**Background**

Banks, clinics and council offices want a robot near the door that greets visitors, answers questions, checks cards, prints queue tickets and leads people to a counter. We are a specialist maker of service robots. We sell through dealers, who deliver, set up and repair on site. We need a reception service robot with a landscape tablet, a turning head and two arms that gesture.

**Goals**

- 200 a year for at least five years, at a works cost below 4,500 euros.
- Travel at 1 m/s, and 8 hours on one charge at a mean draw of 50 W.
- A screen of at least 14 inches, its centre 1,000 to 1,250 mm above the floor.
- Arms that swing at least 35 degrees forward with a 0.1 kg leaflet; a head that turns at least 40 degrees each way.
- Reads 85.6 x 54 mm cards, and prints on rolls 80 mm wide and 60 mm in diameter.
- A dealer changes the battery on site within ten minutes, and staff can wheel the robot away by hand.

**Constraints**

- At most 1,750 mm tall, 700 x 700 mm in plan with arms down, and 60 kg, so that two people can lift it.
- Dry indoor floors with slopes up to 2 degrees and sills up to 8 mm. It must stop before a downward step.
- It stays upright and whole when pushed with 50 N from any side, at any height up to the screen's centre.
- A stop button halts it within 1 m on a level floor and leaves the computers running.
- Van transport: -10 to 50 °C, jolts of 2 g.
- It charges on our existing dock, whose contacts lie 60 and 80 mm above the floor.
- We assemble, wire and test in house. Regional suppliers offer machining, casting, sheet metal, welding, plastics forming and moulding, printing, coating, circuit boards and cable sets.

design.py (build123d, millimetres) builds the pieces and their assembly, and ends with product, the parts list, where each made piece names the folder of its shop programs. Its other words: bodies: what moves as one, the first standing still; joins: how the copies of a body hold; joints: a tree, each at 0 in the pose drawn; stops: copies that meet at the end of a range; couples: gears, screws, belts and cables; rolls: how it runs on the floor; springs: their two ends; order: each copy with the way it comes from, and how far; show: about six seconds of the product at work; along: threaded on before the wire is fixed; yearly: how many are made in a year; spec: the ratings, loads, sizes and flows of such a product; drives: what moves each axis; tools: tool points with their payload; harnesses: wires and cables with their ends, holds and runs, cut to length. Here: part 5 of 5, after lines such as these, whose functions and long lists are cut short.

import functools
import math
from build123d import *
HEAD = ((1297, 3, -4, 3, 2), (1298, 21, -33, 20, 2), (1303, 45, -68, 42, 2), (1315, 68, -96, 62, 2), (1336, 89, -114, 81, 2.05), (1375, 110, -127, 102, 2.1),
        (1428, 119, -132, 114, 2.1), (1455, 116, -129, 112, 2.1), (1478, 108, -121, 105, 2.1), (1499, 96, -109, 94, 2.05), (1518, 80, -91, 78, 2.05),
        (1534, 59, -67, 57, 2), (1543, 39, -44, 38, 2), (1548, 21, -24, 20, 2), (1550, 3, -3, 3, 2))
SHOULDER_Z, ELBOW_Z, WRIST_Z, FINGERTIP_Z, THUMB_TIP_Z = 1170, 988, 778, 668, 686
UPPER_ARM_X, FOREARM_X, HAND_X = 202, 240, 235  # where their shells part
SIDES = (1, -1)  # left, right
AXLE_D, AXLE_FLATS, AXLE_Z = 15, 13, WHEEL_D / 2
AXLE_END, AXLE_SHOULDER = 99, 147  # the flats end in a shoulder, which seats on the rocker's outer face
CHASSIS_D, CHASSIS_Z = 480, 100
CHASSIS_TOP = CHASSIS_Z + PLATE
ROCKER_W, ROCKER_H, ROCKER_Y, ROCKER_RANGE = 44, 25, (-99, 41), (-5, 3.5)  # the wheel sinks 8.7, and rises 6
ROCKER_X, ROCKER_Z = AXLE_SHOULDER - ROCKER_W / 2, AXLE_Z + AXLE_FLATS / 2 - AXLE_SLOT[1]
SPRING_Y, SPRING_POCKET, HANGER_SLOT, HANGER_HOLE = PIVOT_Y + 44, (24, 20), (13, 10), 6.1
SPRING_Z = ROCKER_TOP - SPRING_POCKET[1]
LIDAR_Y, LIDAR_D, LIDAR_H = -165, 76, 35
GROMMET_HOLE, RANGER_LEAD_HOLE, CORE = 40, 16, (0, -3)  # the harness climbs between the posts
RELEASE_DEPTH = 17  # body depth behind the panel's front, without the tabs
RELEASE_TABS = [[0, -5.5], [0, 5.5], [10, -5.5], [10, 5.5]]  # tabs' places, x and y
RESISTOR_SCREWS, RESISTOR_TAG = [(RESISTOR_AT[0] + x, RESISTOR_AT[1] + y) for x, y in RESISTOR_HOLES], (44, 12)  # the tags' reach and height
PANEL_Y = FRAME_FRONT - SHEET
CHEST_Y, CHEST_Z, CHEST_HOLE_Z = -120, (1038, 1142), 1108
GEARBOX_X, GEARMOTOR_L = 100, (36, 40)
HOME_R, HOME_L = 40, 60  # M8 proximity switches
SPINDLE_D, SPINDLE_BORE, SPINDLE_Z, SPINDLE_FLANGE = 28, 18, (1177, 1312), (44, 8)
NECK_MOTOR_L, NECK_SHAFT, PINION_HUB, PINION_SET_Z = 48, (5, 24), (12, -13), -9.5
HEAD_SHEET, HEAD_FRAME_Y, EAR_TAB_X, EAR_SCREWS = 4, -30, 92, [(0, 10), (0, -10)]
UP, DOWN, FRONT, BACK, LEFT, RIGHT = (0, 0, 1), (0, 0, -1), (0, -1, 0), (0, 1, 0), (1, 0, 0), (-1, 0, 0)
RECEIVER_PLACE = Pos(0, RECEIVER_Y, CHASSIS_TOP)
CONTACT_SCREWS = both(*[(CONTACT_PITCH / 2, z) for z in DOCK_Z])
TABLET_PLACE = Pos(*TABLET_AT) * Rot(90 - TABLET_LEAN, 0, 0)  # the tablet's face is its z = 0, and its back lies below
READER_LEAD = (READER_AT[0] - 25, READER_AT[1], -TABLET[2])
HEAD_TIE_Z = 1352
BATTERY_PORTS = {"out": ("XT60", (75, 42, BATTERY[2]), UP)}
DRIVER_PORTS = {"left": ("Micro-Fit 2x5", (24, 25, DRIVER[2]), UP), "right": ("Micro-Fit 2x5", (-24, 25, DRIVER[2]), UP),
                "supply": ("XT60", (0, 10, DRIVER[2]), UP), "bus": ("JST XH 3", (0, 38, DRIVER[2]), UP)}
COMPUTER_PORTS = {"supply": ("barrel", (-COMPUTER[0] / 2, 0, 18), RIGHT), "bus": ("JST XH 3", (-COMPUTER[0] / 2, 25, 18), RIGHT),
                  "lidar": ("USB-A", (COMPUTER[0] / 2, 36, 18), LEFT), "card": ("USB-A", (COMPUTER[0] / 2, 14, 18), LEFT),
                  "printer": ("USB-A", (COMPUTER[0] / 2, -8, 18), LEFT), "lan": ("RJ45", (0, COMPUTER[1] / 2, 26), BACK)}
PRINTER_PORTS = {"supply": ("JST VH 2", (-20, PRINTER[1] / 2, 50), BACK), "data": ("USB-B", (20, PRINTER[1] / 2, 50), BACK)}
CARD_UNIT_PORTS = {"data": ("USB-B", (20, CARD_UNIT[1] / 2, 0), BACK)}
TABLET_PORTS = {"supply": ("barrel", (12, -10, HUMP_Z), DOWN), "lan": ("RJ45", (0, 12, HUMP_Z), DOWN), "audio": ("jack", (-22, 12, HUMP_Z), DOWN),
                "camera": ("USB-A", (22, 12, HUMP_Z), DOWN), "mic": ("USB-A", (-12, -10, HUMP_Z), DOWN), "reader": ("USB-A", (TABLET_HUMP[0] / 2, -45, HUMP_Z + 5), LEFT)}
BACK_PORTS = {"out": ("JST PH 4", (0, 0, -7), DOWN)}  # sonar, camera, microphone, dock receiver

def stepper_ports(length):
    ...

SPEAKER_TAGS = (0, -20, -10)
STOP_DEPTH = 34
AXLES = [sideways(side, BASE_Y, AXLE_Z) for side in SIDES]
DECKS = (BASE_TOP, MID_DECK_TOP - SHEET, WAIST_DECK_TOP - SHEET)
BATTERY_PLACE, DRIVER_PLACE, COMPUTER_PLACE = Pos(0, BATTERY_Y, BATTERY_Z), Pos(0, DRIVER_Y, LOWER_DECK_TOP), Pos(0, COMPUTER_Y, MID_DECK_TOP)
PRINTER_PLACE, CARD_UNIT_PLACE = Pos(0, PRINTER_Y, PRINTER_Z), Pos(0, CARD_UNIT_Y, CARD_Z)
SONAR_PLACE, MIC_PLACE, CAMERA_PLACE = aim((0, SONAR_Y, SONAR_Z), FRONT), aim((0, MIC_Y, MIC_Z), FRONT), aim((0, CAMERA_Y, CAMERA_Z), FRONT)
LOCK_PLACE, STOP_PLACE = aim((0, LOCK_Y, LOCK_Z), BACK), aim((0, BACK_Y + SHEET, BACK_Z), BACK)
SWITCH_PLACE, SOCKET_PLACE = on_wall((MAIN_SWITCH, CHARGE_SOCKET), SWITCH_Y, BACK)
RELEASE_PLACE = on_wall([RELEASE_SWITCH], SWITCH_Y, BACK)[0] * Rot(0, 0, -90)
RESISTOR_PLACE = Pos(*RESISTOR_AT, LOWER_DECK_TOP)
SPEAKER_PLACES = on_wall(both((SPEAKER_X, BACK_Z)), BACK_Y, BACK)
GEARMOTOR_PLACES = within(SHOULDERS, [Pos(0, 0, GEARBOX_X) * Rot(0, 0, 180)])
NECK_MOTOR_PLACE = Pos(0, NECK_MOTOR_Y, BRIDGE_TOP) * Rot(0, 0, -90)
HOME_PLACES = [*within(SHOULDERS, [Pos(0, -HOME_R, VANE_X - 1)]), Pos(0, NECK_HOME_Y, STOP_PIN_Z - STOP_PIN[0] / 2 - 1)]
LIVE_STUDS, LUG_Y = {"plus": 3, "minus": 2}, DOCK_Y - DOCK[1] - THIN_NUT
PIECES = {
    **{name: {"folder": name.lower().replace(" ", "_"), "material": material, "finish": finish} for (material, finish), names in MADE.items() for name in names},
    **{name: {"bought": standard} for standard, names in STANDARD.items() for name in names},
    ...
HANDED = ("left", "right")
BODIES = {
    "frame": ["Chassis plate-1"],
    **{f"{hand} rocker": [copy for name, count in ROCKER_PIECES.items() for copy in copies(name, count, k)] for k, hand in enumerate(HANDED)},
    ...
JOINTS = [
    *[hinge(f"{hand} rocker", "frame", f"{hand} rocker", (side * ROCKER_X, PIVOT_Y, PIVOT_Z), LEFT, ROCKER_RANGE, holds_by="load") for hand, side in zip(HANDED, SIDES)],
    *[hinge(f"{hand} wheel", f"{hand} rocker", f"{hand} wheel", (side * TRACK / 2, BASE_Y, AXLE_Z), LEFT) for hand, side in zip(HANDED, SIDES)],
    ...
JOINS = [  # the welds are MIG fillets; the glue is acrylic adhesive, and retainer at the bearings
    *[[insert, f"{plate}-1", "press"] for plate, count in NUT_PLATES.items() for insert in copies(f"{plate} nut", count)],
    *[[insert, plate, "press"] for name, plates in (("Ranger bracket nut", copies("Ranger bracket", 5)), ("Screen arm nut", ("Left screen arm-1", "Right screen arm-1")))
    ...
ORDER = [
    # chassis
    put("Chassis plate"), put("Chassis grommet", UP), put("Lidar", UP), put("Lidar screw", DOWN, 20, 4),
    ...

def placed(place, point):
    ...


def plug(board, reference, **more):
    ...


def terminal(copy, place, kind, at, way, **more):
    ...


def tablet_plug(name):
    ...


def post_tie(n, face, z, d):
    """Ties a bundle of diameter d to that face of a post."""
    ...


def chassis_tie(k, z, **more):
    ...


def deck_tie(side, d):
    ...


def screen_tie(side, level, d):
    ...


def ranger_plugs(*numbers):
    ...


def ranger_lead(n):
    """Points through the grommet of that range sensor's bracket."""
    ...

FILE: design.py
def core(x, y, *decks):
    """Points through the grommets of these plates, off their middle by x and y."""
    return [(CORE[0] + x, CORE[1] + y, (CHASSIS_Z, *DECKS)[k] + 2) for k in decks]


def chest(x, z):
    return x, PANEL_Y, CHEST_HOLE_Z + z


def leads(start, end, size, amps, *nets, first=1, pins=None):
    """A wire for each "net colour"; the pins count on from first at the start, and from 1 at the end."""
    return [[net.split()[0], f"{start}.{first + k}", f"{end}.{pins[k] if pins else k + 1}", f"{size} {net.split()[1]}", amps] for k, net in enumerate(nets)]


def cable(kind, d, start, end, **more):
    return {"kind": kind, "d": d, "from": start, "to": end, **more}


def harness(name, after, ends, holds, *runs, **conductors):
    return {"name": name, "after": after, "ends": ends, "holds": holds, "runs": list(runs), **conductors}


def covered(cover, *via):
    return {"via": list(via), "cover": cover}


INSIDE_DONE, CHEST_DONE = "Motion board screw-1", "Back plate screw-1"
HUB_CORES = [[net, str(pin), str(pin), colour, 4 if pin < 4 else 0.05] for pin, (net, colour) in enumerate((
    ("U", "yellow 0.75 mm2"), ("V", "green 0.75 mm2"), ("W", "blue 0.75 mm2"), ("SENSE_5V", "red"), ("SENSE_GND", "black"),
    ("HALL_U", "orange"), ("HALL_V", "brown"), ("HALL_W", "violet"), ("COUNT_A", "white"), ("COUNT_B", "grey")), 1)]
AXES = {"right": ("Shoulder gearmotor-2", GEARMOTOR_PLACES[1], sum(GEARMOTOR_L), 2), "neck": ("Neck motor-1", NECK_MOTOR_PLACE, NECK_MOTOR_L, 3),
        "left": ("Shoulder gearmotor-1", GEARMOTOR_PLACES[0], sum(GEARMOTOR_L), 1)}  # motor, its place and length, and the home switch

# Rails, all from the 25.6 V battery; socket and dock charge it through diodes and a 4 A fuse.
#   +24VM, 15 A fuse, 10 A without end: behind two 30 A relays in series, whose coils and precharge resistor are fed through the stop button (Trunk, Chest).
#       Wheel driver (Drive supply), which runs the hub motors and reads their Hall sensors and encoders (Left wheel, Right wheel). When the second
#       relay drops, it lays the 0.68 ohm resistor across the driver (Brake), which stops the robot from 1 m/s within 0.5 m. To wheel the robot by hand, the
#       release switch (Release) opens that loop; its second pole opens the coils' feed, so that the robot can't drive with its brake released.
#   +24VA, 3 A fuse, from +24VM: three DRV8825 on the motion board (Trunk) for shoulders and neck (Chest).
#   +24V, 7.5 A fuse and main switch, 4 A without end: feeds +24VP and +24VC, and so the relays' coils.
#   +24VP, 4 A fuse and a 3 A regulator, which holds 24 V while the battery stands at up to 29.2 V: printer (Printer supply).
#   +24VC, 3 A fuse: the converters. +12VA, 3 A: computer (Computer), whose USB feeds lidar and card unit. +5V, 3 A: controller, Rangers, Rear sensors and Sonar.
#       +12VB, 3 A: tablet (Tablet supply), home switches (Chest), face (Head), and 5 V, 1 A for the upper controller and the amplifier.
#   The tablet's USB feeds camera (Head), Microphone and Reader. RS485 joins computer, both boards and wheel driver. There are no holding brakes or fans.
HARNESSES = [
    *[harness(f"{hand.title()} wheel", INSIDE_DONE,
              {"motor": terminal(f"Hub motor stator-{k + 1}", AXLES[k], "lead", (0, 0, AXLE_END), DOWN),
               "driver": terminal("Wheel driver-1", DRIVER_PLACE, *DRIVER_PORTS[hand], keyed="each lead reaches its own side only")},
              {"post": post_tie(k + 1, (-side, 0, 0), 225, 6)},
              ["motor", 260, (side * 45, 5, AXLE_Z), *core(side * 10, -3, 0, 1), "post", 150, (side * 30, -72, 262), "driver"],
              cables=[cable("10x0.14 cable", 6, "motor", "driver", cores=HUB_CORES)]) for k, (hand, side) in enumerate(zip(HANDED, SIDES))],
    harness("Rangers", INSIDE_DONE,
            {"board": plug("Power", "J11", keyed="white housing"), **ranger_plugs(1, 2, 3)},
            {"high": post_tie(4, FRONT, 295, 4), "low": post_tie(4, FRONT, 205, 4), "fork": chassis_tie(0, CHASSIS_Z - 2),
             "left": chassis_tie(1, CHASSIS_Z - 1.8), "right": chassis_tie(2, CHASSIS_Z - 1.8), "middle": chassis_tie(6, CHASSIS_Z - 1.8)},
            covered("braid", "board", 185, (-24, 30, 398), *core(-10, 2, 2), "high", 91, "low", 200, *core(-3, -9, 1, 0), (-2, -30, 84), "fork"),
            *[covered("braid", "fork", *way, *ranger_lead(n), f"eye{n}")
              for n, way in enumerate(((125, (-30, -104, 92), "right", 120), (55, "middle", 130), (125, (30, -104, 92), "left", 120)), 1)],
            wires=[wire for n in (1, 2, 3) for wire in leads("board", f"eye{n}", "AWG26", 0.07, f"RANGE{n} yellow", "GND black", "+5V red", first=3 * n - 2)]),
    harness("Rear sensors", INSIDE_DONE,
            {"board": plug("Power", "J7", keyed="black housing"), **ranger_plugs(4, 5), "beacon": terminal("Dock receiver-1", RECEIVER_PLACE, *BACK_PORTS["out"])},
            {"high": post_tie(3, FRONT, 315, 4), "low": post_tie(3, FRONT, 205, 4), "middle": chassis_tie(7, CHASSIS_Z - 2), "fork": chassis_tie(8, CHASSIS_Z - 2)},
            covered("braid", "board", 215, (-2, 36, 415), *core(2, 1, 2), "high", 111, "low", 230, *core(7, 7, 1, 0), (18, 34, 84), "middle", 71, "fork"),
            covered("braid", "fork", 120, *ranger_lead(4), "eye4"), covered("braid", "fork", 185, (0, 203, 80), *ranger_lead(5), "eye5"), covered("braid", "fork", 80, "beacon"),
            wires=[*(wire for n in (4, 5) for wire in leads("board", f"eye{n}", "AWG26", 0.07, f"RANGE{n} yellow", "GND black", "+5V red", first=3 * n - 11)),
                   *leads("board", "beacon", "AWG26", 0.01, "BEACON white", "GND black", "+5V red", first=7)]),
    harness("Dock", INSIDE_DONE,
            {"board": plug("Power", "J3", keyed="both charging inlets are alike"),
             **{name: {"on": f"Dock stud-{n}", "by": "ring M4", "at": (CONTACT_SCREWS[n - 1][0], LUG_Y, CONTACT_SCREWS[n - 1][1]), "out": way, "row": FRONT}
                for (name, n), way in zip(LIVE_STUDS.items(), (RIGHT, LEFT))}},
            {"top": post_tie(4, LEFT, 420, 4), "high": post_tie(4, LEFT, 280, 4), "low": post_tie(4, LEFT, 190, 4),
             "middle": chassis_tie(4, CHASSIS_Z - 2.2), "rear": chassis_tie(5, CHASSIS_Z - 2.2)},
            covered("twisted", "board", 170, (-18, 120, 420), (-34, 60, 455), "top", 180, *core(-4, 10, 2), "high", 91, "low", 215, *core(0, 9, 1, 0), (0, 30, 84), "middle", 101, "rear"),
            ["rear", 56, "plus"], ["rear", 70, "minus"],
            wires=[["DOCK", "board.1", "plus.1", "AWG18 red", 3], ["GND", "board.2", "minus.1", "AWG18 black", 3]]),
    harness("Lidar", INSIDE_DONE,
            {"lidar": terminal("Lidar-1", Pos(0, LIDAR_Y, CHASSIS_TOP), "lead", (0, LIDAR_D / 2, 3), BACK), "computer": terminal("Computer-1", COMPUTER_PLACE, *COMPUTER_PORTS["lidar"])},
            {"floor": chassis_tie(3, CHASSIS_TOP + 1.8, after="Lidar screw-1"), "low": post_tie(1, BACK, 205, 3.5), "high": post_tie(1, BACK, 290, 3.5), "deck": deck_tie(1, 3.5)},
            ["lidar", 43, "floor", 175, (3, -40, 113), *core(4, -11, 1), "low", 86, "high", 225, *core(10, -4, 2), (40, 0, 385), (85, 5, 368), "deck", 80, (115, -62, 368), "computer"],
            cables=[cable("USB cable", 3.5, "lidar", "computer", amps=0.4)]),
    harness("Drive supply", INSIDE_DONE,
            {"board": plug("Power", "J5", keyed="a socket, where the battery's has pins"), "driver": terminal("Wheel driver-1", DRIVER_PLACE, *DRIVER_PORTS["supply"])}, {"post": post_tie(3, RIGHT, 290, 7)},
            covered("twisted", "board", 200, (12, 32, 410), *core(6, 7, 2), "post", 230, (22, 0, 250), (0, -90, 245), "driver"),
            wires=leads("board", "driver", "AWG14 silicone", 8, "GND black", "+24VM red")),
    harness("Drive bus", INSIDE_DONE,
            {"board": plug("Power", "J10", keyed="both bus plugs are alike"), "driver": terminal("Wheel driver-1", DRIVER_PLACE, *DRIVER_PORTS["bus"])}, {"post": post_tie(2, BACK, 290, 3)},
            covered("twisted", "board", 200, (-6, 26, 402), *core(-3, -4, 2), "post", 165, (-42, -22, 268), (-22, -32, 250), (-6, -70, 228), "driver"),
            wires=leads("board", "driver", "AWG24", 0.05, "BUS_A blue", "BUS_B white", "GND black")),
    harness("Battery", INSIDE_DONE, {"board": plug("Power", "J1"), "battery": terminal("Battery-1", BATTERY_PLACE, *BATTERY_PORTS["out"])}, {},
            covered("sleeve", "board", 200, (112, 112, 420), (132, 128, 375), (105, 150, 335), "battery"),
            wires=leads("board", "battery", "AWG12 silicone", 14, "GND black", "+BAT red")),
    harness("Main switch", INSIDE_DONE, {"board": plug("Power", "J4", keyed="too short to reach another"), "switch": terminal("Main switch-1", SWITCH_PLACE, "spade 4.8", (0, 0, -11), DOWN, pitch=7)},
            {}, ["board", 55, "switch"], wires=leads("board", "switch", "AWG16 silicone", 4, "+24V orange", "VBAT red", pins=(2, 1))),
    harness("Release", INSIDE_DONE,
            {"board": plug("Power", "J14"), "switch": terminal("Release switch-1", RELEASE_PLACE, "spade 6.3", (5, 0, -RELEASE_DEPTH), DOWN,
                                                               pins={str(n): placed(RELEASE_PLACE, (*tab, -RELEASE_DEPTH)) for n, tab in enumerate(RELEASE_TABS, 1)})},
            {}, ["board", 70, "switch"],
            wires=[*leads("board", "switch", "AWG16 silicone", 8, "BRAKE brown", "DUMP grey", pins=(1, 3)),
                   *leads("board", "switch", "AWG20", 0.08, "STOP violet", "ARMED white", first=3, pins=(2, 4))]),
    harness("Brake", INSIDE_DONE,
            {"board": plug("Power", "J15"),
             **{name: terminal("Brake resistor-1", RESISTOR_PLACE, "solder", (0, way * (RESISTOR_TAG[0] - 3), RESISTOR_TAG[1]), UP) for name, way in zip(("near", "far"), SIDES)}},
            {"high": post_tie(1, FRONT, 285, 5.8), "low": post_tie(1, FRONT, 245, 5.8)},
            covered("twisted", "board", 305, (-3, 60, 432), (3, 10, 425), *core(2, -10, 2), (28, -50, 322), "high", 41, "low"), ["low", 135, "near"], ["low", 178, (95, -125, 205), "far"],
            wires=[["GND", "board.1", "far.1", "AWG16 silicone black", 8], ["DUMP", "board.2", "near.1", "AWG16 silicone grey", 8]]),
    harness("Charge socket", INSIDE_DONE,
            {"board": plug("Power", "J2", keyed="both charging inlets are alike"), "socket": terminal("Charge socket-1", SOCKET_PLACE, "solder", (0, 0, -13), DOWN, pitch=4)},
            {}, ["board", 55, "socket"], wires=leads("board", "socket", "AWG20", 3, "SOCKET red", "GND black", pins=(2, 1))),
    harness("Computer", INSIDE_DONE,
            {"rail": plug("Power", "J8", keyed="yellow housing"), "line": plug("Power", "J9", keyed="both bus plugs are alike"),
             **{name: terminal("Computer-1", COMPUTER_PLACE, *COMPUTER_PORTS[name]) for name in ("supply", "bus")}}, {"deck": deck_tie(-1, 4.2)},
            *[covered("twisted", *via) for via in (("rail", 120, (-92, 35, 400), "deck"), ("line", 110, (-82, 35, 390), "deck"),
                                                   ("deck", 110, (-112, -90, 368), "supply"), ("deck", 90, (-92, -75, 368), "bus"))],
            wires=leads("rail", "supply", "AWG20", 1, "+12VA yellow", "GND black") + leads("line", "bus", "AWG24", 0.05, "BUS_A blue", "BUS_B white", "GND black")),
    harness("Sonar", INSIDE_DONE, {"board": plug("Power", "J12"), "sonar": terminal("Sonar-1", SONAR_PLACE, *BACK_PORTS["out"])},
            {"rear": post_tie(4, RIGHT, 410, 2.4), "front": post_tie(2, LEFT, 480, 2.4)},
            covered("twisted", "board", 50, "rear", 120, "front", 195, (-30, -70, 520), (-10, -110, 470), "sonar"),
            wires=leads("board", "sonar", "AWG26", 0.02, "+5V red", "TRIG yellow", "ECHO white", "GND black")),
    harness("Printer supply", INSIDE_DONE,
            {"board": plug("Power", "J6", keyed="blue housing"), "printer": terminal("Ticket printer-1", PRINTER_PLACE, *PRINTER_PORTS["supply"])},
            {"low": post_tie(4, BACK, 480, 3.6), "middle": post_tie(4, LEFT, 590, 3.6), "high": post_tie(4, LEFT, 680, 3.6)},
            covered("twisted", "board", 150, "low", 120, (-34, 50, 535), "middle", 91, "high", 135, "printer"),
            wires=leads("board", "printer", "AWG20", 1, "+24VP red", "GND black")),
    harness("Card data", INSIDE_DONE,
            {"computer": terminal("Computer-1", COMPUTER_PLACE, *COMPUTER_PORTS["card"]), "card": terminal("Card unit-1", CARD_UNIT_PLACE, *CARD_UNIT_PORTS["data"])},
            {"low": post_tie(1, FRONT, 485, 4), "high": post_tie(1, RIGHT, 562, 4)},
            ["computer", 170, (114, -95, 400), "low", 85, (38, -53, 528), "high", 145, (24, -10, 640), "card"], cables=[cable("USB cable", 4, "computer", "card", amps=0.1)]),
    harness("Printer data", INSIDE_DONE,
            {"computer": terminal("Computer-1", COMPUTER_PLACE, *COMPUTER_PORTS["printer"]), "printer": terminal("Ticket printer-1", PRINTER_PLACE, *PRINTER_PORTS["data"])},
            {"low": post_tie(1, LEFT, 505, 4), "middle": post_tie(1, BACK, 578, 4), "high": post_tie(3, FRONT, 690, 4)},
            ["computer", 205, (122, -112, 402), "low", 85, (63, -27, 540), "middle", 130, "high", 105, "printer"], cables=[cable("USB cable", 4, "computer", "printer", amps=0.1)]),
    harness("Trunk", INSIDE_DONE, {"power": plug("Power", "J13"), "motion": plug("Motion", "J1")}, {f"tie{z}": post_tie(3, RIGHT, z, 6.4) for z in (455, 575, 705, 815)},
            covered("braid", "power", 85, "tie455", 121, "tie575", 131, "tie705", 111, "tie815", 245, *core(0, -5, 3), (2, -45, 901), (4, -90, 900), (4, -108, 918), "motion"),
            wires=[*leads("power", "motion", "AWG20", 2, "+24VA red", "+24VC orange"), ["STOP", "power.3", "motion.3", "AWG24 violet", 0.08],
                   *leads("power", "motion", "AWG22", 1.4, *3 * ["GND black"], first=5, pins=(5, 6, 7))],
            cables=[cable("2x0.14 twisted pair cable", 3.5, "power", "motion", cores=[["BUS_A", "4", "4", "blue", 0.05], ["BUS_B", "8", "8", "white", 0.05]])]),
    harness("Network", INSIDE_DONE,
            {"computer": terminal("Computer-1", COMPUTER_PLACE, *COMPUTER_PORTS["lan"]), "tablet": tablet_plug("lan")},
            {f"tie{z}": post_tie(4, FRONT, z, 4) for z in (480, 610, 710, 810, 940, 1030)},
            ["computer", 140, (-4, -14, 410), "tie480", 131, "tie610", 101, "tie710", 101, "tie810", 170, *core(-9, 6, 3), "tie940", 91, "tie1030", 285, (-34, -5, 1105), chest(-8, 8), "tablet"],
            cables=[cable("Cat6 slim patch cable", 4, "computer", "tablet")]),
    harness("Head", "Head frame screw-1",
            {"face": plug("Face", "J1"), "board": plug("Motion", "J12", keyed="red housing"), "camera": terminal("Camera-1", CAMERA_PLACE, *BACK_PORTS["out"]),
             "tablet": tablet_plug("camera")},
            {"head": {"tie": "Head frame-1", "at": (0, HEAD_FRAME_Y + HEAD_SHEET + 2.6, HEAD_TIE_Z), "along": UP}, "cheek": screen_tie(1, 1, 5.2)},
            ["camera", 185, (0, -18, 1495), (4, -15, 1420), "head"], covered("twisted", "face", 80, (0, -28, 1390), "head"),
            covered("braid", "head", 375, (0, 0, SPINDLE_Z[1]), (0, 0, SPINDLE_Z[0]), (2, -8, 1132), chest(4, 10), "cheek"),
            ["cheek", 70, "tablet"], covered("twisted", "cheek", 205, (32, -145, 1100), (36, -110, 1020), "board"),
            wires=leads("board", "face", "AWG26 silicone", 0.1, "+12VB yellow", "EYES green", "MOUTH blue"), cables=[cable("USB robot cable", 3, "camera", "tablet", amps=0.25)]),
    harness("Chest", CHEST_DONE,
            {**{f"{name}_drive": plug("Motion", f"J{4 + k}", keyed="staggered branches") for k, name in enumerate(AXES)},
             **{f"{name}_input": plug("Motion", f"J{7 + k}", keyed="staggered branches") for k, name in enumerate(AXES)},
             **{f"{name}_motor": terminal(motor, place, *stepper_ports(length)["out"], keyed="labels") for name, (motor, place, length, _) in AXES.items()},
             **{f"{name}_home": terminal(f"Home switch-{n}", HOME_PLACES[n - 1], "lead", (0, 0, -HOME_L), DOWN) for name, (*_, n) in AXES.items()},
             "loop": plug("Motion", "J3", keyed="red housing"), "stop": terminal("Stop button-1", STOP_PLACE, "solder", (0, 0, -STOP_DEPTH), DOWN, pitch=8), "sound": plug("Motion", "J11"),
             **{f"{hand}_speaker": terminal(f"Speaker-{k + 1}", SPEAKER_PLACES[k], "lead", SPEAKER_TAGS, FRONT) for k, hand in enumerate(HANDED)}},
            {"fan": {"at": (-4, -94, 1064), "along": UP}, "fork": {"at": (-4, -28, 1101), "along": BACK}, "tail": {"at": (-4, 15, 1095), "along": BACK}, "post": post_tie(3, RIGHT, 1128, 2.4)},
            *[[end, length, "fan"] for end, length in (("right_drive", 75), ("right_input", 70), ("loop", 60), ("neck_drive", 60), ("neck_input", 58), ("sound", 65),
                                                       ("left_drive", 70), ("left_input", 75))],
            covered("spiral", "fan", 85, chest(-4, -6), "fork"), ["fork", 45, "tail"],
            ["fork", 70, "left_motor"], ["fork", 65, "right_motor"], ["fork", 120, (50, 5, 1118), "left_home"], ["fork", 115, (-50, 5, 1118), "right_home"],
            ["fork", 100, (-12, -8, 1120), (-8, -32, 1148), "neck_home"], ["tail", 65, "post", 50, (35, 44, 1158), "neck_motor"], ["tail", 40, "stop"],
            *[covered("twisted", "tail", 115, (side * 14, 44, 1121), (side * 30, 60, 1129), (side * 52, 69, 1140), f"{hand}_speaker") for hand, side in zip(HANDED, SIDES)],
            wires=[*(wire for n, name in enumerate(AXES, 1) for wire in leads(f"{name}_drive", f"{name}_motor", "AWG26", 1.2, f"M{n}_A1 black", f"M{n}_A2 green", f"M{n}_B1 red", f"M{n}_B2 blue",
                                                                           pins=(1, 3, 4, 6))),
                   *leads("loop", "stop", "AWG24", 0.08, "+24VC orange", "STOP violet"), *leads("sound", "left_speaker", "AWG26", 0.4, "SPK_LP red", "SPK_LN black"),
                   *leads("sound", "right_speaker", "AWG26", 0.4, "SPK_RP white", "SPK_RN grey", first=3)],
            cables=[cable("3x0.14 cable", 3, f"{name}_input", f"{name}_home", cores=[["+12VB", "1", "1", "brown", 0.01], [f"NEAR{n}", "2", "2", "black", 0.01], ["GND", "3", "3", "blue", 0.01]])
                    for n, name in enumerate(AXES, 1)]),
    harness("Tablet supply", CHEST_DONE, {"board": plug("Motion", "J2", keyed="yellow housing"), "tablet": tablet_plug("supply")},
            {"cheek": screen_tie(1, 0, 3.4)}, covered("sleeve", "board", 180, (46, -95, 985), (40, -95, 1065), "cheek", 80, "tablet"),
            wires=leads("board", "tablet", "AWG22", 1.5, "+12VB yellow", "GND black")),
    harness("Audio", CHEST_DONE, {"board": plug("Motion", "J10"), "tablet": tablet_plug("audio")},
            {"cheek": screen_tie(-1, 1, 2.8)}, ["board", 200, (-46, -102, 990), (-38, -98, 1090), "cheek", 70, "tablet"],
            cables=[cable("3x0.08 screened cable", 2.8, "board", "tablet", cores=[["AUDIO_L", "1", "1", "white", 0.01], ["AUDIO_R", "2", "2", "red", 0.01], ["GND", "3", "3", "black", 0.01]])]),
    harness("Microphone", "Torso front screw-1",
            {"microphone": terminal("Microphone-1", MIC_PLACE, *BACK_PORTS["out"]), "tablet": tablet_plug("mic")},
            {"cheek": screen_tie(-1, 0, 3)}, ["microphone", 120, (-22, -108, 1055), "cheek", 80, "tablet"], cables=[cable("USB cable", 3, "microphone", "tablet", amps=0.2)]),
    harness("Reader", "Holder screw-1",
            {"reader": terminal("Card reader-1", TABLET_PLACE, "lead", READER_LEAD, DOWN), "tablet": terminal("Tablet-1", TABLET_PLACE, *TABLET_PORTS["reader"])},
            {}, ["reader", 130, "tablet"], cables=[cable("USB cable", 3, "reader", "tablet", amps=0.3)]),
]

product = {
    "name": "Reception service robot with tablet",
    "yearly": 200,
    "pieces": PIECES,
    "bodies": BODIES,
    "joins": JOINS,
    "joints": JOINTS,
    "stops": [{"joint": f"{hand} rocker", "at": end, "between": pair} for n, hand in enumerate(HANDED, 1)
              for end, pair in zip(ROCKER_RANGE, ([f"Rocker-{n}", f"Hanger screw-{n}"], [f"Rocker buffer-{n}", "Chassis plate-1"]))],
    "springs": [{"copy": f"Rocker spring-{k + 1}", "from": [f"{hand} rocker", (side * ROCKER_X, SPRING_Y, SPRING_Z)], "to": ["frame", (side * ROCKER_X, SPRING_Y, CHASSIS_Z)]}
                for k, (hand, side) in enumerate(zip(HANDED, SIDES))],
    "couples": [{"follows": "neck rotor", "drive": "neck", "between": ["Motor pulley-1", "Neck pulley-1"], "belt": "Neck belt-1"}],
    "rolls": {"along": FRONT, "wheels": [*([f"{hand} wheel", f"Tyre-{n}"] for n, hand in enumerate(HANDED, 1)), *([f"castor wheel {n}", f"Castor wheel-{n}"] for n in range(1, 5))]},
    # At rest the wheels carry 170 N, a third of the weight. Their driver ramps at 1 m/s2, half of what would lift the front or the rear castors.
    "drives": [*({"joint": f"{hand} wheel", "by": [f"Hub motor stator-{n}", f"Hub motor rotor-{n}"], "rated": 4, "peak": 10, "speed": 820} for n, hand in enumerate(HANDED, 1)),
               *({"joint": f"{hand} shoulder", "by": [f"Shoulder gearmotor-{n}", f"Shoulder gearmotor output-{n}"], "rated": 4.5, "peak": 8, "speed": 45} for n, hand in enumerate(HANDED, 1)),
               {"joint": "neck", "by": ["Neck motor-1", "Neck motor shaft-1"], "rated": 1.1, "peak": 2, "speed": 60}],
    "tools": [{"on": f"{hand.title()} hand-1", "at": (side * HAND_X, 0, THUMB_TIP_Z), "payload_kg": 0.1} for hand, side in zip(HANDED, SIDES)],  # the arms only gesture
    "order": ORDER,
    "harnesses": HARNESSES,
    "show": [{"light": True, "seconds": 0.5}, {"move": {"roll": 400}, "seconds": 1.5}, {"move": {"neck": -40, "right shoulder": 45}, "seconds": 1.2},
             {"move": {"neck": 40, "right shoulder": -10, "left shoulder": 38}, "seconds": 1.6}, {"move": {"neck": 0, "right shoulder": 0, "left shoulder": 0}, "seconds": 1.2}],
    "spec": {"size": [None, None, HEAD[-1][0]], "grams": 50000, "volts": 25.6, "watts": 50, "run_hours": 8},
}
